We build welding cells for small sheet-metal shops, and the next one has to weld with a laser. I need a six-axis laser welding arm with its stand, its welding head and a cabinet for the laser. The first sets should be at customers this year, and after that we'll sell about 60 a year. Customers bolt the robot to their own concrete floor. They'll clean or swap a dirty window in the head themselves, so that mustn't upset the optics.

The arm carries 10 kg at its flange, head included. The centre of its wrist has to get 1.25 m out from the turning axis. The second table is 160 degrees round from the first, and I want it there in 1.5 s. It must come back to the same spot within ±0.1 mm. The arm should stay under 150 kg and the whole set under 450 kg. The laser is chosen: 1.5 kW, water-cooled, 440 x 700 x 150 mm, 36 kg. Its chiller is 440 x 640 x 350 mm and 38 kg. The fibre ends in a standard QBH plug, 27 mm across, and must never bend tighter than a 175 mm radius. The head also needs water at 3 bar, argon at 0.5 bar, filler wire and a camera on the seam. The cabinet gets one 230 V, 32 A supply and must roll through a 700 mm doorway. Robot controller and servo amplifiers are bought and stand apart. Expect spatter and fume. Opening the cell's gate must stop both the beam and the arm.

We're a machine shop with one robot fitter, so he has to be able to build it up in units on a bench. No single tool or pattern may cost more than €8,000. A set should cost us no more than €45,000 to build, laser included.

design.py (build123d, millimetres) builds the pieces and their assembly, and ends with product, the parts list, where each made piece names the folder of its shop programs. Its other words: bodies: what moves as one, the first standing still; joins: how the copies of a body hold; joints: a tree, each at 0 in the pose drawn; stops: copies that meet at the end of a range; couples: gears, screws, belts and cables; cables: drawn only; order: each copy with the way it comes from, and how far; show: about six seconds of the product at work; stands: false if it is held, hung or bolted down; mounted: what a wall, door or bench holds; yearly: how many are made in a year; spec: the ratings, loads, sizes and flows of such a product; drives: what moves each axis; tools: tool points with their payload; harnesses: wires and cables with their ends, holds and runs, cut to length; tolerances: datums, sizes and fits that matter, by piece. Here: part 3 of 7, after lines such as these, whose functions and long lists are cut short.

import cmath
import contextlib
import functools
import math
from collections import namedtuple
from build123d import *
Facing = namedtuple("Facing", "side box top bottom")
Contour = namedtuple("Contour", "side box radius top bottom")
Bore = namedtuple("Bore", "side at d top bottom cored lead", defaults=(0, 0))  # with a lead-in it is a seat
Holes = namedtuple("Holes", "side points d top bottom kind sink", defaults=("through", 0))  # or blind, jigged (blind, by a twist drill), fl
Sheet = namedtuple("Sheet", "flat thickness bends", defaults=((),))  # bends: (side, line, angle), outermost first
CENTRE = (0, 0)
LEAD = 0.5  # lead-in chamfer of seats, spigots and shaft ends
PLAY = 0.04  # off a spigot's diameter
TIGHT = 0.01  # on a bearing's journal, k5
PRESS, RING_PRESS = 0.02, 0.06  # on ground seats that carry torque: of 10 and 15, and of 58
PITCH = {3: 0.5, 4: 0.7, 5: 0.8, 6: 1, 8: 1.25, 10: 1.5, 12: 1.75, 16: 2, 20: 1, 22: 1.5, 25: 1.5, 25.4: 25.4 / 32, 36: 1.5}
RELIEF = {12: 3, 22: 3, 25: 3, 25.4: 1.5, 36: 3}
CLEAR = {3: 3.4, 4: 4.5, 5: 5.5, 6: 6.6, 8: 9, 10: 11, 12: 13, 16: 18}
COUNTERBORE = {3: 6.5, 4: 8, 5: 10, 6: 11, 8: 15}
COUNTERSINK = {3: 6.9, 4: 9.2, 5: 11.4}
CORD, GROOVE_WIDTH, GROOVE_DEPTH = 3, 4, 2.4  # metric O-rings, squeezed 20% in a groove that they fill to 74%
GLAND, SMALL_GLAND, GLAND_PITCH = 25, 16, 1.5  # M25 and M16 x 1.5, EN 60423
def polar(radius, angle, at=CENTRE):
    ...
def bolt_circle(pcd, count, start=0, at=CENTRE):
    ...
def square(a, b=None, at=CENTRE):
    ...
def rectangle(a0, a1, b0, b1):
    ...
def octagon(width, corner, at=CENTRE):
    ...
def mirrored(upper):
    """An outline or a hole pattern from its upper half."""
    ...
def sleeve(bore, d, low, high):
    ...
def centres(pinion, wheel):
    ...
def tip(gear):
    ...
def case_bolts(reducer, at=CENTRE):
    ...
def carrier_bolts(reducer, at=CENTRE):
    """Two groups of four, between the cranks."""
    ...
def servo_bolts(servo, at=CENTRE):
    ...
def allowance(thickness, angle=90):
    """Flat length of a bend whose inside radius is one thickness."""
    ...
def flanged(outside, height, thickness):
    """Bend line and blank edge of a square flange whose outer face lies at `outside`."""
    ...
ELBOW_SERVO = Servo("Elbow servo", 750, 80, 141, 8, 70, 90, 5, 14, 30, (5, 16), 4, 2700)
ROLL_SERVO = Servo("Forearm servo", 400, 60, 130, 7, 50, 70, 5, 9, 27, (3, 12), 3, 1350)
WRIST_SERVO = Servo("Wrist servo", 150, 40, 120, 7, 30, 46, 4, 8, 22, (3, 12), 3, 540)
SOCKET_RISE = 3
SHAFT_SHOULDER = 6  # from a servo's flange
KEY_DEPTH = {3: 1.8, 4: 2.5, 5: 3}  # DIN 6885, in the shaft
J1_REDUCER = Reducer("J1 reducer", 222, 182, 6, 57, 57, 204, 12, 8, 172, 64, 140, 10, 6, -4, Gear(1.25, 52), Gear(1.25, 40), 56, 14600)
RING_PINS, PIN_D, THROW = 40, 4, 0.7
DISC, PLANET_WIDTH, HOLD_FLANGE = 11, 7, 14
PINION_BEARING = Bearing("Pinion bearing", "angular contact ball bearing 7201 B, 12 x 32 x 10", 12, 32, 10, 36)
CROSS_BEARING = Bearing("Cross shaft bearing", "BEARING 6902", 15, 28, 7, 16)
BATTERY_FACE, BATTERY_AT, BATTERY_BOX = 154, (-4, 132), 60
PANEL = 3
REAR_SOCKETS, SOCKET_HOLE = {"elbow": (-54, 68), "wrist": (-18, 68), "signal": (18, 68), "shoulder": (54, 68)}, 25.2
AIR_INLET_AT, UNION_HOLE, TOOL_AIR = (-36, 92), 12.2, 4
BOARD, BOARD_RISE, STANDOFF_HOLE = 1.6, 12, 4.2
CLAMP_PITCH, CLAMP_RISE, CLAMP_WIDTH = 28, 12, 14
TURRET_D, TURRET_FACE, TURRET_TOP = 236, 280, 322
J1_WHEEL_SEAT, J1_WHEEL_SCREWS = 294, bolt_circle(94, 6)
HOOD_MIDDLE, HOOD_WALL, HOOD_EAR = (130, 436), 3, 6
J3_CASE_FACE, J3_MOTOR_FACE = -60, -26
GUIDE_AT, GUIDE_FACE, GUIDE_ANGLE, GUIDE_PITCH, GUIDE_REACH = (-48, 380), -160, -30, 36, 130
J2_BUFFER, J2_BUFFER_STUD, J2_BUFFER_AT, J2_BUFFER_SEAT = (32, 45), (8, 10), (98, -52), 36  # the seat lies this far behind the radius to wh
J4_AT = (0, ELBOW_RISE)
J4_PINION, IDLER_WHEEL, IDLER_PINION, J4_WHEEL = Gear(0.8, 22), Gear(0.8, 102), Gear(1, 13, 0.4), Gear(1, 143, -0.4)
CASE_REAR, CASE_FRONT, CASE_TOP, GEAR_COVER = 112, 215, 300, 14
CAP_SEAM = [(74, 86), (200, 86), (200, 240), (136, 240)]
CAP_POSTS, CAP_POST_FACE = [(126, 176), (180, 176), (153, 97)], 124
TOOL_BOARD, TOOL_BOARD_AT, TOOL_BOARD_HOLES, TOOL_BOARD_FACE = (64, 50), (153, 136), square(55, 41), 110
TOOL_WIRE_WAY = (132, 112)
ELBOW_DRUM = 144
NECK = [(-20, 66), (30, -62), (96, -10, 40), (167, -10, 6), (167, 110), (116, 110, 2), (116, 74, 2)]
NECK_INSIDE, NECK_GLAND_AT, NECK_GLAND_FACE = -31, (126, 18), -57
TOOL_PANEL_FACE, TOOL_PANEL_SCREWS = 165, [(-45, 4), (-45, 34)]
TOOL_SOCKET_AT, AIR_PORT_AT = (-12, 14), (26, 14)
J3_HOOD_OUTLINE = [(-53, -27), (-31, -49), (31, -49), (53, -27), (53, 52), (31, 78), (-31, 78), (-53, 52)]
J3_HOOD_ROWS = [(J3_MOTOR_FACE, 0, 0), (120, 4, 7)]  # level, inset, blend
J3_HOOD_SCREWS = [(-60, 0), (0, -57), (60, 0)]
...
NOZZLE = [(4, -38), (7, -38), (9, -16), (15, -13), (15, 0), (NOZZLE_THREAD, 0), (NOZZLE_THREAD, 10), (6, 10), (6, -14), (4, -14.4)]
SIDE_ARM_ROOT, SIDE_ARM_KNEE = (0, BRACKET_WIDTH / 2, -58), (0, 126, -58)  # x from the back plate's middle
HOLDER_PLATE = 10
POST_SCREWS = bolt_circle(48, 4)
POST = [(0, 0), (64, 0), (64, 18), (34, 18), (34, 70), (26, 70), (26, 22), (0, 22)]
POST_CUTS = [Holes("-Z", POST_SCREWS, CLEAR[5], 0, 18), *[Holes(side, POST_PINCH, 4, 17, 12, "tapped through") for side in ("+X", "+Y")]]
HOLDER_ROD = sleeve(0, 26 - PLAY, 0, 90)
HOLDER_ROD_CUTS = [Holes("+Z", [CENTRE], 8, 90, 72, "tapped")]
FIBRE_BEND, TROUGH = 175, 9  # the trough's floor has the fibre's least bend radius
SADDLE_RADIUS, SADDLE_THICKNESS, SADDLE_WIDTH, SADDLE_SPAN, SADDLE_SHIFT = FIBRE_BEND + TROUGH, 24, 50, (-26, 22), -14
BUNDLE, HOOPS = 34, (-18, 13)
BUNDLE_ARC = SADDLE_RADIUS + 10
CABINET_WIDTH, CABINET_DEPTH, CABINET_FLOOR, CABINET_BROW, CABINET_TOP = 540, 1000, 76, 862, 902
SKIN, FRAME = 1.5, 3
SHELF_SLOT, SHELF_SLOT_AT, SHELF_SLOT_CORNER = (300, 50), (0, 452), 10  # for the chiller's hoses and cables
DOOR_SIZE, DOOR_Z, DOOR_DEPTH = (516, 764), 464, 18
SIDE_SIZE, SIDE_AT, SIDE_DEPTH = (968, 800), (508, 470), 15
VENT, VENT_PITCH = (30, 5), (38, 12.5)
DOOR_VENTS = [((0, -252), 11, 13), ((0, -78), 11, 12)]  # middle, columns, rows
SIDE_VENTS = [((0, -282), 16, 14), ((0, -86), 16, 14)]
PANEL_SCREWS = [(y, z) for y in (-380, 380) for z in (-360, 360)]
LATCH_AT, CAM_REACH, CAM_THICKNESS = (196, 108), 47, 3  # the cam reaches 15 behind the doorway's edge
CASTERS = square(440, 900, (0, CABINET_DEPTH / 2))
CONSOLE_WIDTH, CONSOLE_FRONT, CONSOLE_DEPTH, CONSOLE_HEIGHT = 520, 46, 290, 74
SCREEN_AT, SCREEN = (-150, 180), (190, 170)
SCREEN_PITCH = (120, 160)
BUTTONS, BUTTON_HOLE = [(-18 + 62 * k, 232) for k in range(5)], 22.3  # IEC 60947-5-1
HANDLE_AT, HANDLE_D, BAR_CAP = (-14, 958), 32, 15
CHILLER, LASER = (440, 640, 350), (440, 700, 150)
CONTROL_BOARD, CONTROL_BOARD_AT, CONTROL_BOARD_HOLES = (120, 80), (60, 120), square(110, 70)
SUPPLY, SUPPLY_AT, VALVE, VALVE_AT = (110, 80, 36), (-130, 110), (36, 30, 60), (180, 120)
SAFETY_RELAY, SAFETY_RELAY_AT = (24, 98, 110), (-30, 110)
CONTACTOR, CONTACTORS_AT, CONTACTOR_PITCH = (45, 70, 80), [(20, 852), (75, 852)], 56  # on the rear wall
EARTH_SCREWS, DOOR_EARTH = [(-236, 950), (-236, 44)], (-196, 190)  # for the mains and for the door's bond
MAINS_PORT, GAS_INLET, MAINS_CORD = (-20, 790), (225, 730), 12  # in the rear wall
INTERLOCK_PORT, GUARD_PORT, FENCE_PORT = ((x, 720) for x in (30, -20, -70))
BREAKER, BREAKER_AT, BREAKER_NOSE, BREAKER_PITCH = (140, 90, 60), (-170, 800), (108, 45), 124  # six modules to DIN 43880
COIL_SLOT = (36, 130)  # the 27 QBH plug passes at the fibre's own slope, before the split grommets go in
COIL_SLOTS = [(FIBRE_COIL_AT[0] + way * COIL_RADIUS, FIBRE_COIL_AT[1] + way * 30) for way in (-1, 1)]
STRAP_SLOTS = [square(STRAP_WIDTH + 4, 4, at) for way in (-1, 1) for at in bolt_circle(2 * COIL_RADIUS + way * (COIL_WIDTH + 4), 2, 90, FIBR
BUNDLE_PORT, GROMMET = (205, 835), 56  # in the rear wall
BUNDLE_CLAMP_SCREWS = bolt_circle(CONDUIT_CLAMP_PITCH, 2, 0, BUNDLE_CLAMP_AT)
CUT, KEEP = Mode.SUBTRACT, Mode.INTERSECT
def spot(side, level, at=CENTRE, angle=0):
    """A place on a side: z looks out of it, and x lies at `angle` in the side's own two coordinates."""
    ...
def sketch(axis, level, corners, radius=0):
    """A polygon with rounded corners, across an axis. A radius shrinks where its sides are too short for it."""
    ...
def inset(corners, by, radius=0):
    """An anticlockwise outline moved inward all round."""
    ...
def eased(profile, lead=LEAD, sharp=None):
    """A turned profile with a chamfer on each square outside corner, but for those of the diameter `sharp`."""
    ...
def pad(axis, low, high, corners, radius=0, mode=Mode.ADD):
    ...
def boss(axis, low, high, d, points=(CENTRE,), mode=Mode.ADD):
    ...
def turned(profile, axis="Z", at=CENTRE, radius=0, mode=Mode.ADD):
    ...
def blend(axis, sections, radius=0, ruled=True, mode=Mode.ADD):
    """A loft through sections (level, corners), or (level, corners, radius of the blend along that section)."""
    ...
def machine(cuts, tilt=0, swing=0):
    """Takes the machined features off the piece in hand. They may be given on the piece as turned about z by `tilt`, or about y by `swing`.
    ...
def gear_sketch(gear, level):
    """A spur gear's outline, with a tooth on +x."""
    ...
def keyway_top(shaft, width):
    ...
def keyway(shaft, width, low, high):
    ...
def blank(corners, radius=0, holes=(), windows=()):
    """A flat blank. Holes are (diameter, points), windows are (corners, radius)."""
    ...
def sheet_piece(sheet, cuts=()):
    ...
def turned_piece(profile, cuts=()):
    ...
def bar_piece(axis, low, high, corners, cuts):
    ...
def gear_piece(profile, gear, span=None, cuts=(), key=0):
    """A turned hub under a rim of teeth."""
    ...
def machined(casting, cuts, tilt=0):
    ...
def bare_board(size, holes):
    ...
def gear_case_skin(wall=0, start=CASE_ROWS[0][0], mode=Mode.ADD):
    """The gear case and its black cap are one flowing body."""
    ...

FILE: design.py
def elbow_casting():
    with BuildPart() as elbow:
        gear_case_skin()
        pad("X", 100, 230, CAP_SEAM, 3, CUT)
        pad("X", 100, CASE_REAR + 1, rectangle(-100, -13, 40, 91), 3, CUT)  # relief beside the cover's seat
        boss("X", CASE_FRONT - 12, CASE_FRONT + 2, 152, [J4_AT])
        pad("Z", CASE_TOP - 24, CASE_TOP + 2, square(63.5, 72, HOLDER_AT), 6)
        turned(FILLER_BOSS, "Z", OIL_FILLER[0], 4)
        pad("X", CASE_FRONT - 24, ELBOW_PAD_FACE, square(*ELBOW_PAD, ELBOW_PAD_AT), 3)
        pad("Y", J3_CASE_FACE + 1, NECK_INSIDE, NECK, 12)
        turned(sleeve(0, ELBOW_DRUM, J3_CASE_FACE - 2, J3_MOTOR_FACE + 2), "Y", radius=4)
        inner, outer, top, start, end = J3_STOP_ARC
        revolve(Rot(0, -end, 0) * sketch("Z", 0, rectangle(inner, outer, top, NECK_INSIDE - 9), 3), Axis.Y, end - start)
        boss("Y", 70, CAP_POST_FACE, 12, CAP_POSTS)
        boss("Y", 80, TOOL_BOARD_FACE, 7, [(TOOL_BOARD_AT[0] + a, TOOL_BOARD_AT[1] + b) for a, b in TOOL_BOARD_HOLES])
        boss("Y", J3_CASE_FACE - 3, J3_MOTOR_FACE + 3, 64, mode=CUT)
        boss("X", 100, 230, 88, [J4_AT], CUT)
        boss("X", 100, J4_REAR_BEARING - 5, 142, [J4_AT], CUT)
        blend("Z", [(40, rectangle(138, 198, -22, 52)), (108, rectangle(140, 194, -20, 42))], 10, mode=CUT)  # lightening pocket
        boss("Z", 40, 90, 22, [TOOL_WIRE_WAY], CUT)
    return elbow.part


def make_elbow_housing():
    with BuildPart() as elbow:
        add(elbow_casting())
        machine(ELBOW_CUTS + OIL_WAYS + ELBOW_MARKS)
        machine(J3_OUTLET, swing=J3_OUTLET_SWING)
    return elbow.part


def make_elbow_cap():
    with BuildPart() as cap:
        gear_case_skin(start=CASE_REAR)
        gear_case_skin(HOOD_WALL, CASE_REAR, CUT)
        pad("X", 100, 230, inset(CAP_SEAM, 1, 4), mode=KEEP)
        boss("Y", CAP_POST_FACE, 156.5, 13, CAP_POSTS)
        boss("Y", CAP_POST_FACE + 4, 160, 8.5, CAP_POSTS, CUT)
        boss("Y", CAP_POST_FACE, 160, CLEAR[4], CAP_POSTS, CUT)
    return cap.part


def make_j3_motor_hood():
    with BuildPart() as hood:
        blend("Y", [(level, inset(J3_HOOD_OUTLINE, by, 14), r) for level, by, r in J3_HOOD_ROWS])
        boss("Y", J3_MOTOR_FACE, J3_MOTOR_FACE + HOOD_EAR, 20, J3_HOOD_SCREWS)
        pad("Y", J3_MOTOR_FACE, J3_MOTOR_FACE + 18, square(ELBOW_SERVO.frame + 7), 10)  # skirt round the motor's flange
        blend("Y", [(level - HOOD_WALL, inset(J3_HOOD_OUTLINE, by + HOOD_WALL, 14), max(r - HOOD_WALL, 0)) for level, by, r in J3_HOOD_ROWS], mode=CUT)
        pad("X", 24, 70, rectangle(-50, 26, 48, 90), 6, CUT)  # way out for the leads
        pad("Y", J3_MOTOR_FACE, J3_MOTOR_FACE + 15, square(ELBOW_SERVO.frame + 1), 7, CUT)
        boss("Y", J3_MOTOR_FACE, J3_MOTOR_FACE + HOOD_EAR, CLEAR[4], J3_HOOD_SCREWS, CUT)
    return hood.part


GEAR_COVER_SHEET = Sheet(lambda: blank(COVER_OUTLINE, 12), GEAR_COVER + 1)
TOOL_PANEL_BEND, TOOL_PANEL_EDGE = flanged(15, 32, PANEL)
TOOL_PANEL_TAB, TAB_HOLE = [(-60, 22, 2), (-80, 22), (-80, 6), (-60, 6, 2)], (-72, 14)
TOOL_PANEL_SHEET = Sheet(lambda: blank(rectangle(-60, 44, -TOOL_PANEL_EDGE, 42) + TOOL_PANEL_TAB, 5,
                                       [(CLEAR[5], [*TOOL_PANEL_SCREWS, TAB_HOLE]), (SOCKET_HOLE, [TOOL_SOCKET_AT]), (UNION_HOLE, [AIR_PORT_AT])]),
                         PANEL, [("-Y", -TOOL_PANEL_BEND, -90)])


def make_j4_cable_hood():
    """Level 0 lies on the gear cover. The forearm tube's end turns in the socket inside."""
    (d, length), socket = CABLE_HOOD, FOREARM_TUBE_D + 0.6
    floor = length - CABLE_HOOD_END
    with BuildPart() as hood:
        boss("Z", 0, length, d)
        fillet(hood.edges().group_by(Axis.Z)[-1], 2)
        for angle in (0, 120, 240):
            extrude(Rot(0, 0, angle) * sketch("Z", 0, rectangle(0, CABLE_HOOD_PCD / 2 + 6, -6, 6), 5), HOOD_EAR, dir=(0, 0, 1))
        turned([(0, 0), (d - 2 * HOOD_WALL, 0), (d - 2 * HOOD_WALL, floor), (socket + 4, floor), (socket + 4, floor - 18), (socket + 2, floor - 18),
                (socket, floor - 15), (socket, floor), (0, floor)], mode=CUT)
        boss("Z", 0, HOOD_EAR, CLEAR[4], bolt_circle(CABLE_HOOD_PCD, 3), CUT)
        boss("Y", 0, d, 2, [(0, 4)], CUT)  # weep hole
        for at, hole, flats in ((CENTRE, UNION_HOLE, 18), (WRIST_GLAND_AT, SMALL_GLAND + 0.2, 19)):  # the wire feeder's coupling and the gland have captive nuts
            boss("Z", floor, length, hole, [at], CUT)
            pad("Z", floor, length - PANEL, bolt_circle((flats + 0.4) / math.cos(math.pi / 6), 6, 30, at), mode=CUT)
    return hood.part


def make_gear_cover():
    return sheet_piece(GEAR_COVER_SHEET, GEAR_COVER_CUTS)


def make_tool_panel():
    return sheet_piece(TOOL_PANEL_SHEET)


def make_tool_board():
    return bare_board(TOOL_BOARD, TOOL_BOARD_HOLES)


def make_j4_seal_carrier():
    return turned_piece(J4_RING, J4_RING_CUTS)


def make_j4_shaft():
    return turned_piece(J4_SHAFT, J4_SHAFT_CUTS)


def make_j4_pipe():
    return turned_piece(J4_PIPE, J4_PIPE_CUTS)


def make_j4_gear():
    return gear_piece(J4_WHEEL_BLANK, J4_WHEEL, (0, J4_HALF), J4_WHEEL_CUTS)


def make_j4_gear_spring():
    return plain(sleeve(J4_SPRING.d - 2 * J4_SPRING.wire, J4_SPRING.d, 0, J4_SPRING.fitted))

def make_j4_take_up_gear():
    return gear_piece(J4_TAKE_UP_BLANK, J4_WHEEL, cuts=J4_TAKE_UP_CUTS)


def make_j4_idler_shaft():
    return gear_piece(IDLER_SHAFT, IDLER_PINION, IDLER_TEETH)


def make_j4_idler_gear():
    return gear_piece(IDLER_WHEEL_BLANK, IDLER_WHEEL)


def make_j4_pinion():
    return gear_piece(J4_PINION_BLANK, J4_PINION, key=ROLL_SERVO.key[0])


# ================================================================ forearm
def forearm_skin(wall=0, mode=Mode.ADD):
    """Round on the left, where the passage runs, and swelling to a bevelled box on the right, over the motors."""
    sections = []
    for level, right, bevel in FOREARM_ROWS:
        radius = 52 if right > -60 else 12
        corners = mirrored([(FOREARM_HALF + 1, FOREARM_HALF, 52), (right + bevel, FOREARM_HALF, radius), (right, FOREARM_HALF - bevel, radius)])
        sections.append((level + wall, inset(corners, wall)))
    blend("X", sections, mode=mode)


def beyond_seam(level, start):
    """All that lies outside the side cover's slanted face."""
    with BuildPart() as region:
        pad("Y", level - 120, level, rectangle(start, 600, -80, 80))
    return Rot(0, 0, -SEAM_TILT) * region.part


def forearm_room(wall, end):
    with BuildPart() as room:
        forearm_skin(wall)
        pad("Z", -60, 60, [(FOREARM_ROOM, -130), (end, -130), (end, INNER_FACE - 13), (462, INNER_FACE - 13), (450, INNER_FACE - FOREARM_WALL),
                           (MOUTH_FLOOR - FOREARM_WALL, INNER_FACE - FOREARM_WALL, 6), (MOUTH_FLOOR - FOREARM_WALL, 60), (FOREARM_ROOM, 60)], mode=KEEP)
        with Locations(*[Rot(0, 0, -SEAM_TILT) * Pos(x, SEAM, z + math.copysign(10, z)) for x, z in SIDE_SCREWS]):
            Box(14, 160, 30, mode=CUT)  # ribs that take the cover's screws
        for way in (-1, 1):
            pad("X", 486, end + 1, square(46, 20, (-52, way * 52)), 3, CUT)  # pads that take the wrist's bolts and dowels
    return room.part


def forearm_casting():
    with BuildPart() as forearm:
        forearm_skin()
        turned([(0, PLUG_FACE - 12), (32, PLUG_FACE - 12), (22, PLUG_FACE), (0, PLUG_FACE)], "Y", FOREARM_PLUG, 2)
        pad("Z", -60, 60, SCOOP, mode=CUT)
        pad("X", MOUTH_FLOOR, 470, MOUTH, mode=CUT)
        add(forearm_room(FOREARM_WALL, FOREARM_END + 4), mode=CUT)
        add(beyond_seam(SEAM - 2, SEAM_START - 1), mode=CUT)
        pad("Y", BRIDGE_FACE, BRIDGE_FACE + 8, square(16, 2 * FOREARM_HALF - 6, (BRIDGE_X, 0)))
        turned([(0, 230), (44, 230), (44, FOREARM_ROOM - 9), (50, FOREARM_ROOM + 1), (0, FOREARM_ROOM + 1)], "X", mode=CUT)  # flared for the wires
        boss("X", MOUTH_FLOOR - 10, MOUTH_FLOOR + 1, PASSAGE, mode=CUT)
    return forearm.part


def make_forearm():
    return machined(machined(forearm_casting(), FOREARM_CUTS), FOREARM_SEAM_CUTS, SEAM_TILT)


def forearm_cover_casting(fettling_stock=0):
    with BuildPart() as cover:
        forearm_skin(-fettling_stock)
        add(forearm_room(SIDE_COVER_WALL, FOREARM_END + 4), mode=CUT)
        add(beyond_seam(COVER_SEAM + 2, SEAM_START + 1), mode=KEEP)
        pad("X", COVER_END + 1.5, 530, square(300), mode=CUT)
    return cover.part


def make_forearm_cover():
    return machined(machined(forearm_cover_casting(), SIDE_COVER_CUTS, SEAM_TILT), COVER_END_CUTS)


GASKET_TIP, GASKET_INSIDE = 517, FOREARM_HALF - FOREARM_WALL
GASKET_LUGS = [corner for x, z in SIDE_SCREWS[:3] for corner in ((x - 7, GASKET_INSIDE), (x - 7, z - 5), (x + 7, z - 5), (x + 7, GASKET_INSIDE))]
GASKET_HALF = [(272, 40), (280, GASKET_INSIDE, 10), *GASKET_LUGS, (GASKET_TIP, GASKET_INSIDE), (GASKET_TIP, FOREARM_HALF), (272, FOREARM_HALF, 16), (SEAM_START + 1, 38)]
SIDE_GASKET_SHEET = Sheet(lambda: blank(mirrored(GASKET_HALF), 0, [(CLEAR[4], SIDE_SCREWS)]), SIDE_GASKET)
END_GASKET_SHEET = Sheet(lambda: blank(mirrored([(-109, 28, 7), (-88, 49), (-85.5, 49), (-85.5, FOREARM_HALF), (-90, FOREARM_HALF, 9), (-114, 30, 12)])), END_GASKET)


def make_forearm_gasket():
    return sheet_piece(SIDE_GASKET_SHEET)


def make_forearm_end_gasket():
    return sheet_piece(END_GASKET_SHEET)


def make_forearm_tube():
    with BuildPart() as tube:
        turned(eased(FOREARM_TUBE), "X")
    return tube.part


# ================================================================ wrist
def wrist_section(inner, bevel_y, bevel_z):
    _, right, bevel = FOREARM_ROWS[-1]
    return mirrored([(inner, FOREARM_HALF - bevel_z, 4), (inner - bevel_y, FOREARM_HALF, 4), (right + bevel, FOREARM_HALF, 12), (right, FOREARM_HALF - bevel, 12)])


def wrist_casting():
    with BuildPart() as wrist:
        blend("X", [(level, wrist_section(*row)) for level, *row in WRIST_ROWS])
        turned(WRIST_DRUM, "Y", J5_AT, 2)
        boss("Y", -120, -50, 56, [J5_AT], CUT)
        boss("Y", -120, J5_FLOOR - 3, 84, [J5_AT], CUT)
    return wrist.part


def make_wrist_housing():
    return machined(wrist_casting(), WRIST_CUTS)


def tilting_casting():
    with BuildPart() as housing:
        turned(TILT_BARREL, "X", radius=2)
        turned(TILT_DISC, "Y", radius=2)
        pad("Y", -48, -28, mirrored([(56, 24), (8, 44)]), 4)
    return housing.part


def make_tilting_housing():
    return machined(tilting_casting(), TILT_CUTS)


MOTOR_PLATE_SHEET = Sheet(lambda: blank(wrist_section(*WRIST_ROWS[0][1:])), MOTOR_PLATE)


def make_wrist_motor_plate():
    return sheet_piece(MOTOR_PLATE_SHEET, MOTOR_PLATE_CUTS)


def make_wrist_cover():
    return turned_piece(WRIST_COVER, WRIST_COVER_CUTS)


def make_wrist_pinion():
    return gear_piece(WRIST_PINION_BLANK, WRIST_PINION, key=WRIST_SERVO.key[0])


def make_wrist_gear():
    return gear_piece(WRIST_WHEEL_BLANK, WRIST_WHEEL)


def make_pinion_cartridge():
    return turned_piece(CARTRIDGE)


def make_pinion_spacer():
    return turned_piece(PINION_SPACER)


J5_RETAINER_SHEET = Sheet(lambda: Face(Wire.make_circle(J5_RETAINER[1] / 2), [Wire.make_circle(J5_RETAINER[0] / 2)]), J5_RETAINER[2])


def make_j5_retainer():
    return sheet_piece(J5_RETAINER_SHEET, J5_RETAINER_CUTS)


def make_j5_hub():
    return turned_piece(J5_HUB, J5_HUB_CUTS)


def make_cross_shaft():
    return turned_piece(CROSS_SHAFT, CROSS_SHAFT_CUTS)


def make_cross_shaft_spacer():
    return turned_piece(CROSS_SPACER)


def make_wrist_ring():
    return turned_piece(WRIST_RING)


def make_j6_retainer():
    return turned_piece(J6_RETAINER, J6_RETAINER_CUTS)


def make_tool_flange():
    return turned_piece(FLANGE, FLANGE_CUTS)


# ================================================================ welding head
FLANGE_PLATE_SHEET = Sheet(lambda: blank(mirrored([(BACK_FACE + 1, BRACKET_WIDTH / 2, 0), (-50, BRACKET_WIDTH / 2, 6)]), holes=[(40, [CENTRE])]), BRACKET)
FLANGE_PLATE_CUTS = [Holes("+Z", FLANGE_SCREWS, CLEAR[5], BRACKET, 0), Holes("+Z", [FLANGE_DOWEL[::-1]], 5, BRACKET, -1, "reamed"),
                     Facing("+X", (-BRACKET_WIDTH / 2, BRACKET_WIDTH / 2, 0, BRACKET), BACK_FACE + 1, BACK_FACE),
                     Holes("+X", [(y, BRACKET / 2) for y, _ in BRACKET_BOLTS], 6, BACK_FACE, BACK_FACE - 17, "tapped")]
BACK_PLATE_HALF = [(BRACKET_WIDTH / 2, BACK_BOTTOM, 3), (BRACKET_WIDTH / 2, BACK_TOP, 3), (MAST_WIDTH / 2, BACK_TOP, 12), (MAST_WIDTH / 2, CONDUIT_CLAMP_Z + 16, 3)]
BACK_PLATE_SHEET = Sheet(lambda: blank([*BACK_PLATE_HALF, *[(-y, z, r) for y, z, r in reversed(BACK_PLATE_HALF)]]), BRACKET)
BACK_PLATE_CUTS = [Holes("+Z", BRACKET_BOLTS, COUNTERBORE[6], BRACKET, 5, "flat"), Holes("+Z", BRACKET_BOLTS, CLEAR[6], 5, 0),
                   Holes("+Z", UPPER_BOLTS + LOWER_BOLTS + MAST_SCREWS, CLEAR[5], BRACKET, 0),
                   Holes("+X", [(SIDE_ARM_ROOT[2], BRACKET / 2)], 6, SIDE_ARM_ROOT[1], SIDE_ARM_ROOT[1] - 12, "tapped")]
DRAWER_CUTS = [  # level 0 lies on the block's front
    Contour("-X", (-DRAWER[0] / 2, DRAWER[0] / 2, -DRAWER[1] / 2, DRAWER[1] / 2), DRAWER[1] / 2 - 0.1, -DRAWER_REACH, 0),
    Contour("+X", (-DRAWER_FRONT[0] / 2, DRAWER_FRONT[0] / 2, -DRAWER_FRONT[1] / 2, DRAWER_FRONT[1] / 2), 6, DRAWER_FRONT[2], 0),
    Holes("+X", DRAWER_SCREWS, CLEAR[3], DRAWER_FRONT[2], 0),
    Bore("+Z", (-BLOCK / 2, 0), WINDOW[0] + 0.1, DRAWER[1] / 2, 0),
    Bore("+Z", (-BLOCK / 2, 0), BEAM, 0, -6),
]
DRAWER_BAR = (50, 16)


def make_flange_plate():
    return sheet_piece(FLANGE_PLATE_SHEET, FLANGE_PLATE_CUTS)


def make_back_plate():
    return sheet_piece(BACK_PLATE_SHEET, BACK_PLATE_CUTS)


def make_upper_head_block():
    return bar_piece("Z", BLOCK_SEAM - 1, BLOCK_TOP + 1, BLOCK_SECTION, UPPER_BLOCK_CUTS)


def make_lower_head_block():
    return bar_piece("Z", BLOCK_BOTTOM - 1, BLOCK_SEAM + 1, BLOCK_SECTION, LOWER_BLOCK_CUTS)


def make_mirror_block():
    return bar_piece("X", -MIRROR_BLOCK_WIDTH / 2, MIRROR_BLOCK_WIDTH / 2, MIRROR_BLOCK, MIRROR_BLOCK_CUTS)


def make_window_drawer():
    return bar_piece("X", -DRAWER_REACH, DRAWER_FRONT[2], square(*DRAWER_BAR), DRAWER_CUTS)


def relieved(profile, threads):
    """A turned profile with a relief groove at the shoulder of each male thread. Threads are (diameter, free end, shoulder)."""
    profile = list(profile)
    for d, end, shoulder in threads:
        k, root, start = profile.index((d, shoulder)), round(d - 1.5 * PITCH[d], 1), shoulder + math.copysign(RELIEF[d], end - shoulder)
        profile[k:k + 1] = [(d, start), (root, start), (root, shoulder)][::1 if end < shoulder else -1]
    return profile


CAMERA_TUBE_THREAD, MOUNT_THREAD, BARREL_THREAD = [(25.4, 61, 56)], [(GLAND, -9, 0)], [(COARSE, -10.5, 0)]
SLEEVE_THREAD, GAS_TUBE_THREAD, NOZZLE_THREADS = [(COARSE, -9.5, 0)], [(FINE, 10, 0)], [(NOZZLE_THREAD, 10, 0)]
OBJECTIVE_TAP = [(20, 61, 27)]
MOUNT_TAP, SLEEVE_TAP, NECK_TAP, GAS_TUBE_TAP = [(COARSE, 34, 21.5)], [(COARSE, SLEEVE_HEAD, 6)], [(FINE, -52, -40)], [(NOZZLE_THREAD, -79, -66)]


def threaded_piece(profile, threads, cuts=()):
    with BuildPart() as piece:
        turned(relieved(eased(profile), threads))
        machine(cuts)
    return piece.part


def make_camera_tube():
    return threaded_piece(CAMERA_TUBE, CAMERA_TUBE_THREAD, CAMERA_TUBE_CUTS)


def make_collimator_mount():
    return threaded_piece(COLLIMATOR_MOUNT, MOUNT_THREAD)


def make_collimator_barrel():
    return threaded_piece(COLLIMATOR_BARREL, BARREL_THREAD, BARREL_CUTS)


def make_focus_sleeve():
    return threaded_piece(FOCUS_SLEEVE, SLEEVE_THREAD)


def make_focus_ring():
    return turned_piece(FOCUS_RING, FOCUS_RING_CUTS)


def make_focus_neck():
    return turned_piece(FOCUS_NECK, FOCUS_NECK_CUTS)


def make_gas_tube():
    return threaded_piece(GAS_TUBE, GAS_TUBE_THREAD)


def make_nozzle():
    return threaded_piece(NOZZLE, NOZZLE_THREADS)


# ================================================================ bundle holder
HOLDER_SHEET = Sheet(lambda: blank(square(68, 72, HOLDER_AT), 4), HOLDER_PLATE)
HOLDER_PLATE_CUTS = [Holes("+Z", HOLDER_SCREWS, CLEAR[6], HOLDER_PLATE, 0),
                     Holes("+Z", [(HOLDER_AT[0] + a, HOLDER_AT[1] + b) for a, b in POST_SCREWS], 5, HOLDER_PLATE, 0, "tapped through")]


def make_holder_plate():
    return sheet_piece(HOLDER_SHEET, HOLDER_PLATE_CUTS)


def make_holder_post():
    return turned_piece(POST, POST_CUTS)


def make_holder_rod():
    return turned_piece(HOLDER_ROD, HOLDER_ROD_CUTS)


def make_saddle():
    """An arched trough for the fibre bundle. Its origin is on top of the rod."""
    half, inner, outer = SADDLE_WIDTH / 2, SADDLE_RADIUS - SADDLE_THICKNESS, SADDLE_RADIUS
    middle = Pos(SADDLE_SHIFT, 0, 2 - inner)
    trough = sketch("X", 0, [(-half, inner), (half, inner), (half, outer), (half - 5, outer), (8, FIBRE_BEND, 14), (-8, FIBRE_BEND, 14), (5 - half, outer), (-half, outer)], 1.5)
    with BuildPart() as saddle:
        revolve(middle * Rot(0, SADDLE_SPAN[0], 0) * trough, Axis(middle.position, (0, 1, 0)), SADDLE_SPAN[1] - SADDLE_SPAN[0])
        for angle in HOOPS:
            add(middle * Rot(0, angle, 0) * spot("+X", 0, (0, BUNDLE_ARC)) * plain(eased(sleeve(BUNDLE + 8, BUNDLE + 18, -6, 6), 1)))
        boss("Z", -8, 6, 34)
        boss("Z", -9, 0, 26.3, mode=CUT)
        boss("Z", 0, 30, CLEAR[8], mode=CUT)
        boss("Z", 6, 30, 25, mode=CUT)
        add(middle * Rot(0, SADDLE_SPAN[1] - 4, 0) * plain(sleeve(0, CLEAR[5], inner - 1, outer)), mode=CUT)  # for a strap's screw
    return saddle.part


GUIDE_RING, GUIDE_TOE, GUIDE_FOOT = (-GUIDE_REACH, 28), 8, 15


def make_bundle_guide():
    """A trumpet on the upper arm's far side, through which the bundle slides."""
    bore = BUNDLE + 10
    with BuildPart() as guide:
        pad("Y", -15, 15, [(30, 0), (30, GUIDE_TOE), (6, GUIDE_TOE), (-6, GUIDE_FOOT), (-36, GUIDE_FOOT, 20), (-GUIDE_REACH, 26), (-GUIDE_REACH, 0)])
        turned([(0, -25), (bore + 22, -25), (bore + 14, -10), (bore + 14, 10), (bore + 22, 25), (0, 25)], "Y", GUIDE_RING, 2)
        turned([(0, -26), (bore + 12, -26), (bore, -10), (bore, 10), (bore + 12, 26), (0, 26)], "Y", GUIDE_RING, mode=CUT)
        boss("Z", 0, GUIDE_FOOT, CLEAR[6], bolt_circle(GUIDE_PITCH, 2), CUT)
    return guide.part


# ================================================================ laser cabinet
def vents(fields):
    return [(square(*VENT, (a + VENT_PITCH[0] * (i - (columns - 1) / 2), b + VENT_PITCH[1] * (k - (rows - 1) / 2))), 0)
            for (a, b), columns, rows in fields for i in range(columns) for k in range(rows)]


def tray(width, height, depth, thickness, holes, windows, corner=2):
    """A panel with four square flanges and open, bevelled corners."""
    (line_x, x), (line_y, y) = flanged(width / 2, depth, thickness), flanged(height / 2, depth, thickness)
    a, b = width / 2 - 3 * thickness, height / 2 - 3 * thickness
    corners = mirrored([(x, b - corner), (a, b - corner), (a - corner, b), (a - corner, y), (corner - a, y), (corner - a, b), (-a, b - corner), (-x, b - corner)])
    return Sheet(lambda: blank(corners, 0, holes, windows), thickness, [("+X", line_x, 90), ("-X", -line_x, 90), ("+Y", line_y, 90), ("-Y", -line_y, 90)])


INSIDE = CABINET_WIDTH - 2 * FRAME
BROW = CABINET_TOP - CABINET_BROW
CLINCH_HOLE = 6.4  # M5
WALL_SCREWS = [(SIDE_AT[0] + y, SIDE_AT[1] + z) for y, z in PANEL_SCREWS]
SIDE_FRAME_SHEET = Sheet(lambda: blank([(0, CABINET_FLOOR), (CABINET_DEPTH, CABINET_FLOOR), (CABINET_DEPTH, CABINET_TOP), (BROW, CABINET_TOP), (0, CABINET_BROW)], 0,
                                       [], [(rectangle(70, 930, 126, 490), 12), (rectangle(70, 930, 540, 812), 12)]), FRAME)
BROW_SETBACK = 2 * FRAME * math.tan(math.radians(22.5))
BROW_BENDS = [CABINET_BROW - BROW_SETBACK + allowance(FRAME, 45) / 2]
BROW_BENDS.append(BROW_BENDS[0] + BROW * math.sqrt(2) - 2 * BROW_SETBACK + allowance(FRAME, 45))
ROOF_ZERO = BROW_BENDS[1] + allowance(FRAME, 45) / 2 - BROW_SETBACK - BROW
FRONT_FRAME_SHEET = Sheet(lambda: blank(rectangle(-INSIDE / 2, INSIDE / 2, CABINET_FLOOR, ROOF_ZERO + 80), 0, [],
                                        [(square(DOOR_SIZE[0] - 60, DOOR_SIZE[1] - 50, (0, DOOR_Z)), 8)]), FRAME, [("+Y", line, 45) for line in reversed(BROW_BENDS)])
ROOF_SHEET = Sheet(lambda: blank(rectangle(-INSIDE / 2, INSIDE / 2, 80, CABINET_DEPTH), 0, [],
                                 [(rectangle(-250, 250, 90, 310), 10), *[(square(*COIL_SLOT, at), 12) for at in COIL_SLOTS], *[(slot, 1.5) for slot in STRAP_SLOTS]]), FRAME)
BUNDLE_BRACKET_SHEET = Sheet(lambda: blank([(CABINET_DEPTH + y, BUNDLE_PORT[1] + z, r) for y, z, r in mirrored([(56, 16, 8), (0, 40, 0)])], 0, [(CLEAR[5], BUNDLE_CLAMP_SCREWS)]), 5)
REAR_WALL_SCREWS = bolt_circle(BREAKER_PITCH, 2, 0, BREAKER_AT) + [p for at in CONTACTORS_AT for p in bolt_circle(CONTACTOR_PITCH, 2, 90, at)]
REAR_WALL_SHEET = Sheet(lambda: blank(rectangle(-INSIDE / 2, INSIDE / 2, CABINET_FLOOR, CABINET_TOP - FRAME), 0,
                                      [(SOCKET_HOLE, [MAINS_PORT, INTERLOCK_PORT, GUARD_PORT, FENCE_PORT]), (UNION_HOLE, [GAS_INLET]), (GROMMET, [BUNDLE_PORT]), (CLEAR[4], REAR_WALL_SCREWS)],
                                      [(square(BREAKER_NOSE[0] + 1, BREAKER_NOSE[1] + 1, BREAKER_AT), 0.5), *vents([((0, 300), 10, 12)])]), FRAME)
DECK = (INSIDE, CABINET_DEPTH - 2 * FRAME)
CHILLER_FEET, LASER_FEET, SUPPLY_FEET, VALVE_FEET = square(CHILLER[0] + 24, 500), square(LASER[0] + 24, 560), bolt_circle(SUPPLY[0] + 14, 2), bolt_circle(52, 2)
UNIT_SHIFT = 60
CHILLER_SCREWS, LASER_SCREWS = ([(x, y + UNIT_SHIFT) for x, y in feet] for feet in (CHILLER_FEET, LASER_FEET))
CONTROL_POSTS = [(CONTROL_BOARD_AT[0] + a, CONTROL_BOARD_AT[1] + b) for a, b in CONTROL_BOARD_HOLES]
RELAY_FEET = bolt_circle(SAFETY_RELAY[1] + 16, 2, 90)
UNIT_SCREWS = [(at[0] + x, at[1] + y) for at, feet in ((SUPPLY_AT, SUPPLY_FEET), (VALVE_AT, VALVE_FEET), (SAFETY_RELAY_AT, RELAY_FEET)) for x, y in feet]


def on_deck(points):
    """The shelf lies with its flanges down."""
    return [(-x, y - CABINET_DEPTH / 2) for x, y in points]


CABINET_FLOOR_SHEET = Sheet(lambda: blank(square(*DECK), 0, [(CLEAR[12], [(x, y - CABINET_DEPTH / 2) for x, y in CASTERS])]), 5)

CABINET_FLOOR_CUTS = [Holes("+Z", CHILLER_SCREWS, 5, CABINET_FLOOR_SHEET.thickness, 0, "tapped through")]
SHELF_SHEET = tray(*DECK, 25, 2, [(CLINCH_HOLE, LASER_SCREWS + on_deck(UNIT_SCREWS + EARTH_SCREWS)), (STANDOFF_HOLE, on_deck(CONTROL_POSTS))],
                   [(square(*SHELF_SLOT, SHELF_SLOT_AT), SHELF_SLOT_CORNER)])
DOOR_SHEET = tray(*DOOR_SIZE, DOOR_DEPTH, SKIN, [(BUTTON_HOLE, [(-LATCH_AT[0], LATCH_AT[1])])], vents(DOOR_VENTS))
SIDE_PANEL_SHEET = tray(*SIDE_SIZE, SIDE_DEPTH, SKIN, [(CLEAR[5], PANEL_SCREWS)], vents(SIDE_VENTS), 52)
CONSOLE_BEND, CONSOLE_EDGE = flanged(CONSOLE_DEPTH / 2, CONSOLE_HEIGHT, SKIN)
CONSOLE_MIDDLE = CONSOLE_FRONT + CONSOLE_DEPTH / 2
SCREEN_WINDOW_AT = (-SCREEN_AT[0], SCREEN_AT[1] - CONSOLE_MIDDLE)
CONSOLE_SHEET = Sheet(lambda: blank(square(CONSOLE_WIDTH, 2 * CONSOLE_EDGE), 0, [(BUTTON_HOLE, [(-x, y - CONSOLE_MIDDLE) for x, y in BUTTONS]), (CLEAR[3], square(*SCREEN_PITCH, SCREEN_WINDOW_AT))],
                                    [(square(SCREEN[0] - 14, SCREEN[1] - 20, SCREEN_WINDOW_AT), 1)]),
                      SKIN, [("+Y", CONSOLE_BEND, 90), ("-Y", -CONSOLE_BEND, 90)])
CONSOLE_TOP = CABINET_TOP + CONSOLE_HEIGHT
CHEEK = [(CONSOLE_FRONT, CABINET_TOP, 0), (CONSOLE_FRONT + CONSOLE_DEPTH, CABINET_TOP, 0), (CONSOLE_FRONT + CONSOLE_DEPTH, CONSOLE_TOP + 2, 4), (-36, CONSOLE_TOP + 2, 20), (-36, 940, 20)]
CHEEK_SHEET = Sheet(lambda: blank(CHEEK, 0, [(CLEAR[8], [HANDLE_AT])]), 4)
BAR_CAP_SHEET = Sheet(lambda: blank([CHEEK[0], (CONSOLE_FRONT, CONSOLE_TOP + 2, 2), *CHEEK[3:]]), BAR_CAP)
BAR_CAP_CUTS = [Holes("+Z", [HANDLE_AT], CLEAR[8], BAR_CAP, 0)]
HANDLE_LENGTH = CONSOLE_WIDTH - 2 * BAR_CAP
HANDLE = sleeve(0, HANDLE_D, 0, HANDLE_LENGTH)
HANDLE_CUTS = [Holes("-Z", [CENTRE], 8, 0, 18, "tapped"), Holes("+Z", [CENTRE], 8, HANDLE_LENGTH, HANDLE_LENGTH - 18, "tapped")]


def make_side_frame():
    return sheet_piece(SIDE_FRAME_SHEET)


def make_front_frame():
    return sheet_piece(FRONT_FRAME_SHEET)


def make_cabinet_roof():
    return sheet_piece(ROOF_SHEET)


def make_rear_wall():
    return sheet_piece(REAR_WALL_SHEET)


def make_bundle_bracket():
    return sheet_piece(BUNDLE_BRACKET_SHEET)


def make_cabinet_floor():
    return sheet_piece(CABINET_FLOOR_SHEET, CABINET_FLOOR_CUTS)


def make_shelf():
    return sheet_piece(SHELF_SHEET)


def make_door():
    return sheet_piece(DOOR_SHEET)


def make_side_panel():
    return sheet_piece(SIDE_PANEL_SHEET)


def make_console():
    return sheet_piece(CONSOLE_SHEET)


def make_console_cheek():
    return sheet_piece(CHEEK_SHEET)


def make_push_bar_cap():
    return sheet_piece(BAR_CAP_SHEET, BAR_CAP_CUTS)


def make_push_bar():
    with BuildPart() as bar:
        turned(HANDLE)
        machine(HANDLE_CUTS)
    return bar.part


def make_interlock_board():
    return bare_board(CONTROL_BOARD, CONTROL_BOARD_HOLES)


# ================================================================ standard parts
HEAD = {3: (5.5, 2.5), 4: (7, 3), 5: (8.5, 4), 6: (10, 5), 8: (13, 6), 10: (16, 8)}  # ISO 4762: head, key
BUTTON_HEAD = {3: (5.7, 2), 4: (7.6, 2.5), 5: (9.5, 3), 6: (10.5, 4), 8: (14, 5)}  # ISO 7380


def hexagon(flats):
    return bolt_circle(flats / math.cos(math.pi / 6), 6)


def plain(profile):
    with BuildPart() as piece:
        turned(profile)
    return piece.part


def shank(d, length):
    return [(0, -length), (d - 0.8, -length), (d, 0.4 - length)]


def make_cap_screw(d, length):
    head, key = HEAD[d]
    with BuildPart() as screw:
        turned([*shank(d, length), (d, 0), (head, 0), (head, 0.9 * d), (0.9 * head, d), (0, d)])
        pad("Z", 0.45 * d, d, hexagon(key), mode=CUT)
    return screw.part


def make_button_screw(d, length):
    head, key = BUTTON_HEAD[d]
    with BuildPart() as screw:
        turned([*shank(d, length), (d, 0), (head, 0), (head, 0.08 * d), (0.9 * head, 0.22 * d), (0.5 * head, 0.55 * d), (0, 0.55 * d)])
        pad("Z", 0.2 * d, d, hexagon(key), mode=CUT)
    return screw.part


def make_seal_bolt(d, length):
    """A low-head plug with a bonded sealing washer."""
    with BuildPart() as bolt:
        turned([*shank(d, length), (d, 0), (d + 6, 0), (d + 6, 1), (HEAD[d][0], 1), (HEAD[d][0], 4.5), (0, 4.5)])
        pad("Z", 1, 4.5, hexagon(BUTTON_HEAD[d][1]), mode=CUT)
    return bolt.part


def make_countersunk_screw(d, length):
    with BuildPart() as screw:
        turned([*shank(d, length), (d, -0.62 * d), (2.24 * d, 0), (0, 0)])
        pad("Z", -0.45 * d, 0, hexagon(BUTTON_HEAD[d][1]), mode=CUT)
    return screw.part


def make_set_screw(d, length):
    with BuildPart() as screw:
        turned([*shank(d, length), (d, 0), (0, 0)])
        pad("Z", -0.6 * d, 0, hexagon(d / 2), mode=CUT)
    return screw.part


def make_thumb_screw(d, length):
    return plain([*shank(d, length), (d, 0), (8, 0), (8, 3), (0, 3)])


def make_hexagon_bolt(d, length):
    with BuildPart() as bolt:
        turned([*shank(d, length), (d, 0), (0, 0)])
        pad("Z", 0, 0.625 * d, hexagon(1.5 * d))
    return bolt.part


def make_nut(d, flats, height):
    with BuildPart() as nut:
        pad("Z", 0, height, hexagon(flats))
        boss("Z", 0, height, d, mode=CUT)
    return nut.part


def make_washer(bore, d, thickness):
    return plain(sleeve(bore, d, 0, thickness))


def make_dowel(d=5, length=16):
    return plain(eased(sleeve(0, d, 0, length), d / 10))


def make_slotted_ring(bore, d, length, slot_depth, slot_root):
    """A ring nut with four slots for a tubular spanner."""
    with BuildPart() as ring:
        turned(sleeve(bore, d, 0, length))
        with PolarLocations(slot_root / 2, 4):
            Box(d, 3, slot_depth, align=(Align.MIN, Align.CENTER, Align.MIN), mode=CUT)
    return ring.part


def make_key(width, length):
    """DIN 6885 A. It lies along z and stands out along x."""
    with BuildPart() as key:
        pad("X", 0, width, square(width, length), width / 2)
    return key.part


def make_snap_ring():
    with BuildPart() as ring:
        turned(sleeve(*SNAP_RING[:2], 0, SNAP_RING[2]))
        pad("Z", 0, SNAP_RING[2], rectangle(0, SNAP_RING[1], -2, 2), mode=CUT)
    return ring.part


def make_o_ring(mean, cord=CORD):
    with BuildPart() as ring:
        Torus(mean / 2, cord / 2)
    return ring.part


def race(bearing):
    return bearing.bore + 0.35 * (bearing.d - bearing.bore)


def make_inner_ring(bearing):
    return plain(sleeve(bearing.bore, race(bearing), 0, bearing.width))


def make_outer_ring(bearing):
    return plain(sleeve(race(bearing) + 0.1, bearing.d, 0, bearing.width))


def make_lip_seal(shaft, seat, width):
    return plain([(shaft, 0), (seat, 0), (seat, width), (seat - 3, width), (seat - 3, 1.5), (shaft + 2, 1.5), (shaft + 2, width - 1), (shaft, width - 1)])


def make_end_cap(seat, width):
    """A steel cup in a rubber skin. Level 0 is its open rim."""
    d = seat + END_CAP_GRIP
    return plain([(seat - 3, 0), (d - 2 * LEAD, 0), (d, LEAD), (d, width), (0, width), (0, width - 1.5), (seat - 3, width - 1.5)])


def make_stud_buffer():
    d, length = J2_BUFFER
    return plain([*shank(*J2_BUFFER_STUD), (J2_BUFFER_STUD[0], 0), (d, 0), (d, length - 2), (d - 4, length), (0, length)])


def make_eyebolt():
    """DIN 580 M10."""
    with BuildPart() as bolt:
        turned([*shank(10, 17), (10, 0), (25, 0), (23, 6), (10, 9), (0, 9)])
        turned(sleeve(25, 45, -5, 5), "Y", (0, 23), 4.7)
    return bolt.part


def make_sight_glass():
    with BuildPart() as glass:
        boss("Z", -9, 0, 22)
        pad("Z", 0, 5, hexagon(25))
        boss("Z", 3, 5, 16, mode=CUT)
    return glass.part


def make_gland(bore, d=GLAND):
    with BuildPart() as gland:
        turned([(d - 7, -8), (d, -8), (d, 12), (bore + 2, 16), (bore, 16), (bore, 8), (d - 7, 4)])
        pad("Z", 0, 5, hexagon(d + 4))
        boss("Z", 0, 5, d - 7, mode=CUT)
    return gland.part


def make_cable_clamp(bore):
    """A hinged block on two screws. The cable runs along y."""
    with BuildPart() as clamp:
        pad("Y", -CLAMP_WIDTH / 2, CLAMP_WIDTH / 2, rectangle(-18, 18, 0, 2 * CLAMP_RISE))
        boss("Y", -CLAMP_WIDTH, CLAMP_WIDTH, bore, [(0, CLAMP_RISE)], CUT)
        boss("Z", 0, 2 * CLAMP_RISE, CLEAR[4], bolt_circle(CLAMP_PITCH, 2), CUT)
    return clamp.part


def make_panel_socket(code=0):
    """M23, with an M25 neck for the panel. A coded one has a second key."""
    with BuildPart() as socket:
        turned([(0, -12), (GLAND, -12), (GLAND, 0), (30, 0), (30, 3), (23, 3), (23, 20), (19, 20), (19, 8), (0, 8)])
        for angle, width in ((0, 3), (code, 2)):
            boss("Z", 8, 19, width, [polar(9.5, angle)])
    return socket.part


def make_socket_cap():
    return plain([(23, 8), (29, 8), (29, 22), (27, 24), (0, 24), (0, 20), (23, 20)])


def make_air_port(bore=6):
    with BuildPart() as port:
        pad("Z", 0, 5, hexagon(17))
        turned([(0, -12), (12, -12), (12, 5), (14, 5), (14, 20), (0, 20)])
        boss("Z", -12, 20, bore, mode=CUT)
    return port.part


def make_hose_elbow():
    """M6 stud; the hose leaves along x."""
    with BuildPart() as elbow:
        turned([(0, -5), (6, -5), (6, 0), (10, 0), (10, 17), (0, 17)])
        boss("X", 0, 18, 9, [(0, 11)])
        boss("Z", -5, 12, 3, mode=CUT)
        boss("X", 0, 18, 2.6, [(0, 11)], CUT)
    return elbow.part


def make_standoff():
    return plain([(3, -1.8), (STANDOFF_HOLE, -1.8), (STANDOFF_HOLE, 0), (6, 0), (6, BOARD_RISE), (3, BOARD_RISE)])


def make_battery_case():
    with BuildPart() as case:
        pad("Z", -54, 0, square(BATTERY_BOX), 8)
        pad("Z", 0, 3, square(90, 74), 10)
        boss("Z", -50, 3, 26.6, square(28), CUT)
        boss("Z", 0, 3, CLEAR[5], square(76, 44), CUT)
    return case.part


def make_battery_cap():
    with BuildPart() as cap:
        pad("Z", 3, 6, square(90, 74), 10)
        blend("Z", [(6, square(62, 62)), (12, square(54, 54))], 10)
        boss("Z", 0, 3, 10, square(28))
        boss("Z", 3, 6, CLEAR[5], square(76, 44), CUT)
    return cap.part


def make_cell():
    """IEC LR14."""
    return plain([(0, 0), (26.2, 0), (26.2, 48.5), (7, 48.5), (7, 50), (0, 50)])


# ================================================================ servos: flange at z = 0, shaft down, sockets toward +x
def stations(servo):
    """Where the winding, the brake and the housing end."""
    return round(0.56 * servo.length), round(0.72 * servo.length), round(0.8 * servo.length)


def make_servo_housing(servo):
    winding, brake, end = stations(servo)
    frame, journal = servo.frame, servo.shaft + 4
    with BuildPart() as housing:
        pad("Z", 0, servo.flange, octagon(frame, 0.06 * frame))
        pad("Z", servo.flange, end, octagon(frame, frame - (servo.pcd - HEAD[servo.screw][0] - 2) / math.sqrt(2)))
        boss("Z", -4, 0, servo.pilot - PLAY)
        if servo is ROLL_SERVO:
            boss("X", frame / 2 - 3, frame / 2 + SOCKET_RISE, 21, [(0, brake - 8)])  # sealed power socket
        elif servo is not WRIST_SERVO:
            pad("X", frame / 2 - 1, frame / 2 + SOCKET_RISE, square(20, 14, (0, brake - 8)), 2)  # power socket
        turned([(0, -4), (journal + 1, -4), (journal + 1, 1), (journal + 12, 1), (journal + 12, 8), (0.84 * frame, 8), (0.84 * frame, brake), (journal + 12, brake),
                (journal + 12, brake + 7), (journal + 1, brake + 7), (journal + 1, end), (0, end)], mode=CUT)
        boss("Z", 0, servo.flange, CLEAR[servo.screw], servo_bolts(servo), CUT)
    return housing.part


def make_servo_stator(servo):
    with BuildPart() as stator:
        turned(sleeve(0.46 * servo.frame, 0.84 * servo.frame, 12, stations(servo)[0] - 3))
        boss("Z", 0, servo.length, 0.1 * servo.frame, bolt_circle(0.64 * servo.frame, 12), CUT)
    return stator.part


def key_middle(servo):
    return -(SHAFT_SHOULDER + servo.reach) / 2


def make_servo_rotor(servo):
    winding, _, end = stations(servo)
    journal, magnets, (width, length) = servo.shaft + 4, 0.46 * servo.frame - 1, servo.key
    with BuildPart() as rotor:
        turned([*shank(servo.shaft - 0.01, servo.reach), (servo.shaft - 0.01, -SHAFT_SHOULDER), (journal, -SHAFT_SHOULDER), (journal, 8.1), (magnets, 8.1), (magnets, winding - 0.1),
                (journal, winding - 0.1), (journal, end + 8), (0, end + 8)])
        pad("X", servo.shaft / 2 - KEY_DEPTH[width], servo.shaft, square(width, length, (0, key_middle(servo))), width / 2, CUT)
        boss("Z", -servo.reach, 3 * servo.tap - servo.reach, servo.tap, mode=CUT)
    return rotor.part


def make_servo_bearing(servo):
    return plain(sleeve(servo.shaft + 4.05, servo.shaft + 16, 0, 7))


def make_servo_brake(servo):
    winding, brake, _ = stations(servo)
    d = 0.8 * servo.frame
    return plain([(servo.shaft + 5, winding), (d, winding), (d, winding + 3), (d - 8, winding + 3), (d - 8, winding + 6), (d, winding + 6), (d, brake), (servo.shaft + 5, brake)])


def encoder_width(servo):
    return min(servo.frame - 2, 84)


def make_servo_encoder(servo):
    end, width = stations(servo)[2], encoder_width(servo)
    with BuildPart() as encoder:
        blend("Z", [(end, octagon(width, width / 3.4)), (servo.length - 4, octagon(width, width / 3.4)), (servo.length, octagon(width - 6, width / 3.8))])
        if servo is ROLL_SERVO:
            boss("X", width / 2 - 1, width / 2 + SOCKET_RISE, 15, [(0, end + 12)])  # sealed encoder socket
        elif servo is not WRIST_SERVO:
            pad("X", width / 2 - 1, width / 2 + SOCKET_RISE, square(16, 9, (0, end + 12)), 2)  # encoder socket
        boss("Z", end, end + 9, servo.shaft + 5, mode=CUT)
    return encoder.part


# ================================================================ cycloidal reducers: the case's seat at z = 0, output up, cranks on x
def crank_places(reducer):
    return bolt_circle(2 * centres(reducer.sun, reducer.planet), 2)


def crank_d(reducer):
    return round(reducer.out / 10)


def pin_circle(reducer):
    return reducer.out - PIN_D + 1


def disc_level(reducer, which):
    return reducer.stack + HOLD_FLANGE + 0.1 + which * (DISC + 0.1)


def make_reducer_case(reducer):
    bore = reducer.out + 0.1
    nose = [(reducer.pilot, reducer.flange), (reducer.pilot, reducer.nose)] if reducer.nose > reducer.flange else []
    with BuildPart() as case:
        turned(eased([(bore, -reducer.back), (reducer.pilot - PLAY, -reducer.back), (reducer.pilot - PLAY, 0), (reducer.d, 0), (reducer.d, 12), (reducer.d - 2, 13), (reducer.d, 14),
                      (reducer.d, reducer.flange), *nose, (bore, reducer.nose)]))
        boss("Z", 0, reducer.flange, CLEAR[reducer.screw], case_bolts(reducer), CUT)
        boss("Z", 16, reducer.flange, HEAD[reducer.screw][0] + 1, case_bolts(reducer), CUT)
        boss("Z", disc_level(reducer, 0), disc_level(reducer, 1) + DISC, PIN_D, bolt_circle(pin_circle(reducer), RING_PINS))
    return case.part


def make_reducer_carrier(reducer):
    near, far, crank = reducer.stack + HOLD_FLANGE, disc_level(reducer, 2), crank_d(reducer)
    with BuildPart() as carrier:
        turned(eased(sleeve(reducer.hole, reducer.out - PLAY, far, reducer.face)))
        boss("Z", near, far, 1.6 * crank, [at[::-1] for at in crank_places(reducer)])
        turned(sleeve(reducer.hole, reducer.out - PLAY, reducer.stack, near))
        boss("Z", reducer.stack, max(far + 12, reducer.gears), crank + 0.05, crank_places(reducer), CUT)
        if reducer.gears > far:
            boss("Z", reducer.gears - 0.1, reducer.face, tip(reducer.planet) + 2, crank_places(reducer), CUT)
        boss("Z", reducer.face - 18, reducer.face, reducer.out_screw, carrier_bolts(reducer), CUT)
    return carrier.part


def make_cycloid_disc(reducer):
    """One lobe fewer than there are pins."""
    radius, count, crank, places = pin_circle(reducer) / 2, 8 * (RING_PINS - 1), crank_d(reducer), []
    for k in range(count):
        slow, fast = radius * cmath.exp(2j * math.pi * k / count), THROW * cmath.exp(2j * math.pi * RING_PINS * k / count)
        normal = slow - RING_PINS * fast
        place = slow - fast - (PIN_D / 2 + 0.08) * normal / abs(normal)
        places.append((place.real, place.imag))
    places.append(places[0])
    lobes = Wire([Edge.make_three_point_arc(*places[k:k + 3]) for k in range(0, count, 2)])
    holes = [(reducer.hole, CENTRE), *[(1.5 * crank + 0.05, at) for at in crank_places(reducer)], *[(1.6 * crank + 2, at[::-1]) for at in crank_places(reducer)]]
    with BuildPart() as disc:
        extrude(Face(lobes, [Wire.make_circle(d / 2, Plane((*at, 0))) for d, at in holes]), DISC - 1, dir=(0, 0, 1), clean=False)
    return disc.part


def make_crank(reducer):
    """An eccentric shaft with its planet gear."""
    d = crank_d(reducer)
    with BuildPart() as crank:
        boss("Z", min(reducer.stack, reducer.gears), max(disc_level(reducer, 2) + 11.9, reducer.gears + PLANET_WIDTH), d)
        for which, at in enumerate(bolt_circle(2 * THROW, 2)):
            boss("Z", disc_level(reducer, which), disc_level(reducer, which) + DISC, 1.5 * d, [at])
        extrude(Rot(0, 0, 180 / reducer.planet.teeth) * gear_sketch(reducer.planet, reducer.gears), PLANET_WIDTH, dir=(0, 0, 1), clean=False)
    return crank.part


def make_input_gear(reducer, servo, wall):
    """The sun gear, with a keyed socket for the servo's shaft."""
    start, end = SHAFT_SHOULDER - wall, servo.reach - wall + 0.5
    with BuildPart() as gear:
        turned([(servo.shaft, start), (servo.shaft + 9, start), (servo.shaft + 9, end + 6), (9 * reducer.sun.module, end + 12), (9 * reducer.sun.module, reducer.gears),
                (0, reducer.gears), (0, end), (servo.shaft, end)])
        keyway(servo.shaft, servo.key[0], start, end)
        extrude(gear_sketch(reducer.sun, reducer.gears), PLANET_WIDTH, dir=(0, 0, 1))
        boss("Z", start, reducer.face, CLEAR[servo.tap], mode=CUT)
    return gear.part


def make_hollow_input():
    """J1's sun gear. Its bearings run on the cable tube, and it carries the centre gear."""
    seat = TURRET_FACE - J1_WHEEL_SEAT
    with BuildPart() as gear:
        turned([(0, seat - 14), (78 - PLAY, seat - 14), (78 - PLAY, seat), (106, seat), (106, seat + 9), (60, seat + 9), (60, J1_REDUCER.gears), (0, J1_REDUCER.gears)])
        boss("Z", seat, seat + 9, 5, J1_WHEEL_SCREWS, CUT)
        boss("Z", seat - 14, seat, 65, mode=CUT)
        extrude(gear_sketch(J1_REDUCER.sun, J1_REDUCER.gears), J1_REDUCER.stack - J1_REDUCER.gears - 0.1, dir=(0, 0, 1))
        boss("Z", seat, J1_REDUCER.stack, 52, mode=CUT)
    return gear.part


def make_input_bearing():
    """A matched pair of 6810."""
    return plain(sleeve(50.05, 65, 0, 14))


# ================================================================ matched wrist gear sets
# The hypoid pairs are bought cut and lapped. Their teeth stand 0.5 above the rings' pitch faces and 2.1 above the pinions' cones,
# and pass the other pair by about 0.8 at the nearest. Only the pitch surfaces are drawn
HYPOID_FACE, HYPOID_ROOT, PINION_HEAD, PINION_NECK = -85, 2.4, 13.8, 10
RING_TEETH, PINION_TEETH = {"J5": (72, 88), "J6": (46, 62)}, {"J5": (600, 611), "J6": (618, 631)}  # diameters; levels along the forearm
J5_RING_SEAT, J6_RING_SEAT, J5_WEB = J5_FLOOR - RING_SHIM, J5_FLOOR - 2 - RING_SHIM, 7 - RING_SHIM
PINION_TAIL, PINION_THREAD = -20, -5.5
CROSS_END = CROSS_LENGTH - CROSS_START + 0.5


def make_j5_ring_gear():
    """Level 0 bears on the shim on the bearing's inner ring; the teeth are on the raised rim."""
    top, (inner, outer) = J5_RING_SEAT - HYPOID_FACE, RING_TEETH["J5"]
    with BuildPart() as gear:
        turned([(26, 2.1), (50 + PLAY, 2.1), (50 + PLAY, 0), (55, 0), (55, 3.7), (outer, 3.7), (outer, top), (inner, top), (inner - 2, J5_WEB), (26, J5_WEB)])
        machine([Holes("+Z", RING_GEAR_SCREWS, CLEAR[4], J5_WEB, 0, sink=COUNTERSINK[4])])
    return gear.part


def cross_bore(low, high):
    """A press fit on the cross shaft, with two keyways."""
    boss("Z", low, high, CROSS_D - PRESS, mode=CUT)
    pad("Z", low, high, square(2 * keyway_top(CROSS_BEARING.bore, CROSS_KEY), CROSS_KEY), mode=CUT)


def make_j6_ring_gear():
    top, end, (inner, outer) = J6_RING_SEAT - HYPOID_FACE, CROSS_END + J6_RING_SEAT, RING_TEETH["J6"]
    with BuildPart() as gear:
        turned([(0, 0), (19, 0), (19, 1), (25, 1), (25, 5.2), (outer, 5.2), (outer, top), (inner, top), (inner - 2, top - HYPOID_ROOT), (26, top - HYPOID_ROOT), (26, end), (0, end)])
        cross_bore(0, end)
    return gear.part


def make_hypoid_pinion(joint):
    """Level 0 is the cartridge's rear face. Behind it lie the M12 x 1 thread for the lock nut, and the spur gear's seat."""
    heel, toe = (level - CARTRIDGE_START for level in PINION_TEETH[joint])
    seat, journal = WRIST_WHEEL_BLANK[0][0] + PRESS, PINION_BEARING.bore
    neck = [(13, 51), (PINION_NECK, 55), (PINION_NECK, heel - 1)] if joint == "J6" else [(13, heel - 2)]  # J6's is waisted where it crosses the J5 ring's teeth
    return plain([(0, PINION_TAIL), (seat, PINION_TAIL), (seat, PINION_THREAD), (journal, PINION_THREAD), (journal, 0.5), (journal + TIGHT, 1), (journal + TIGHT, CARTRIDGE_LENGTH),
                  (16, CARTRIDGE_LENGTH), (16, CARTRIDGE_LENGTH + 4), (13, CARTRIDGE_LENGTH + 8), *neck, (PINION_HEAD, heel), (PINION_HEAD - 0.6, toe), (0, toe)])
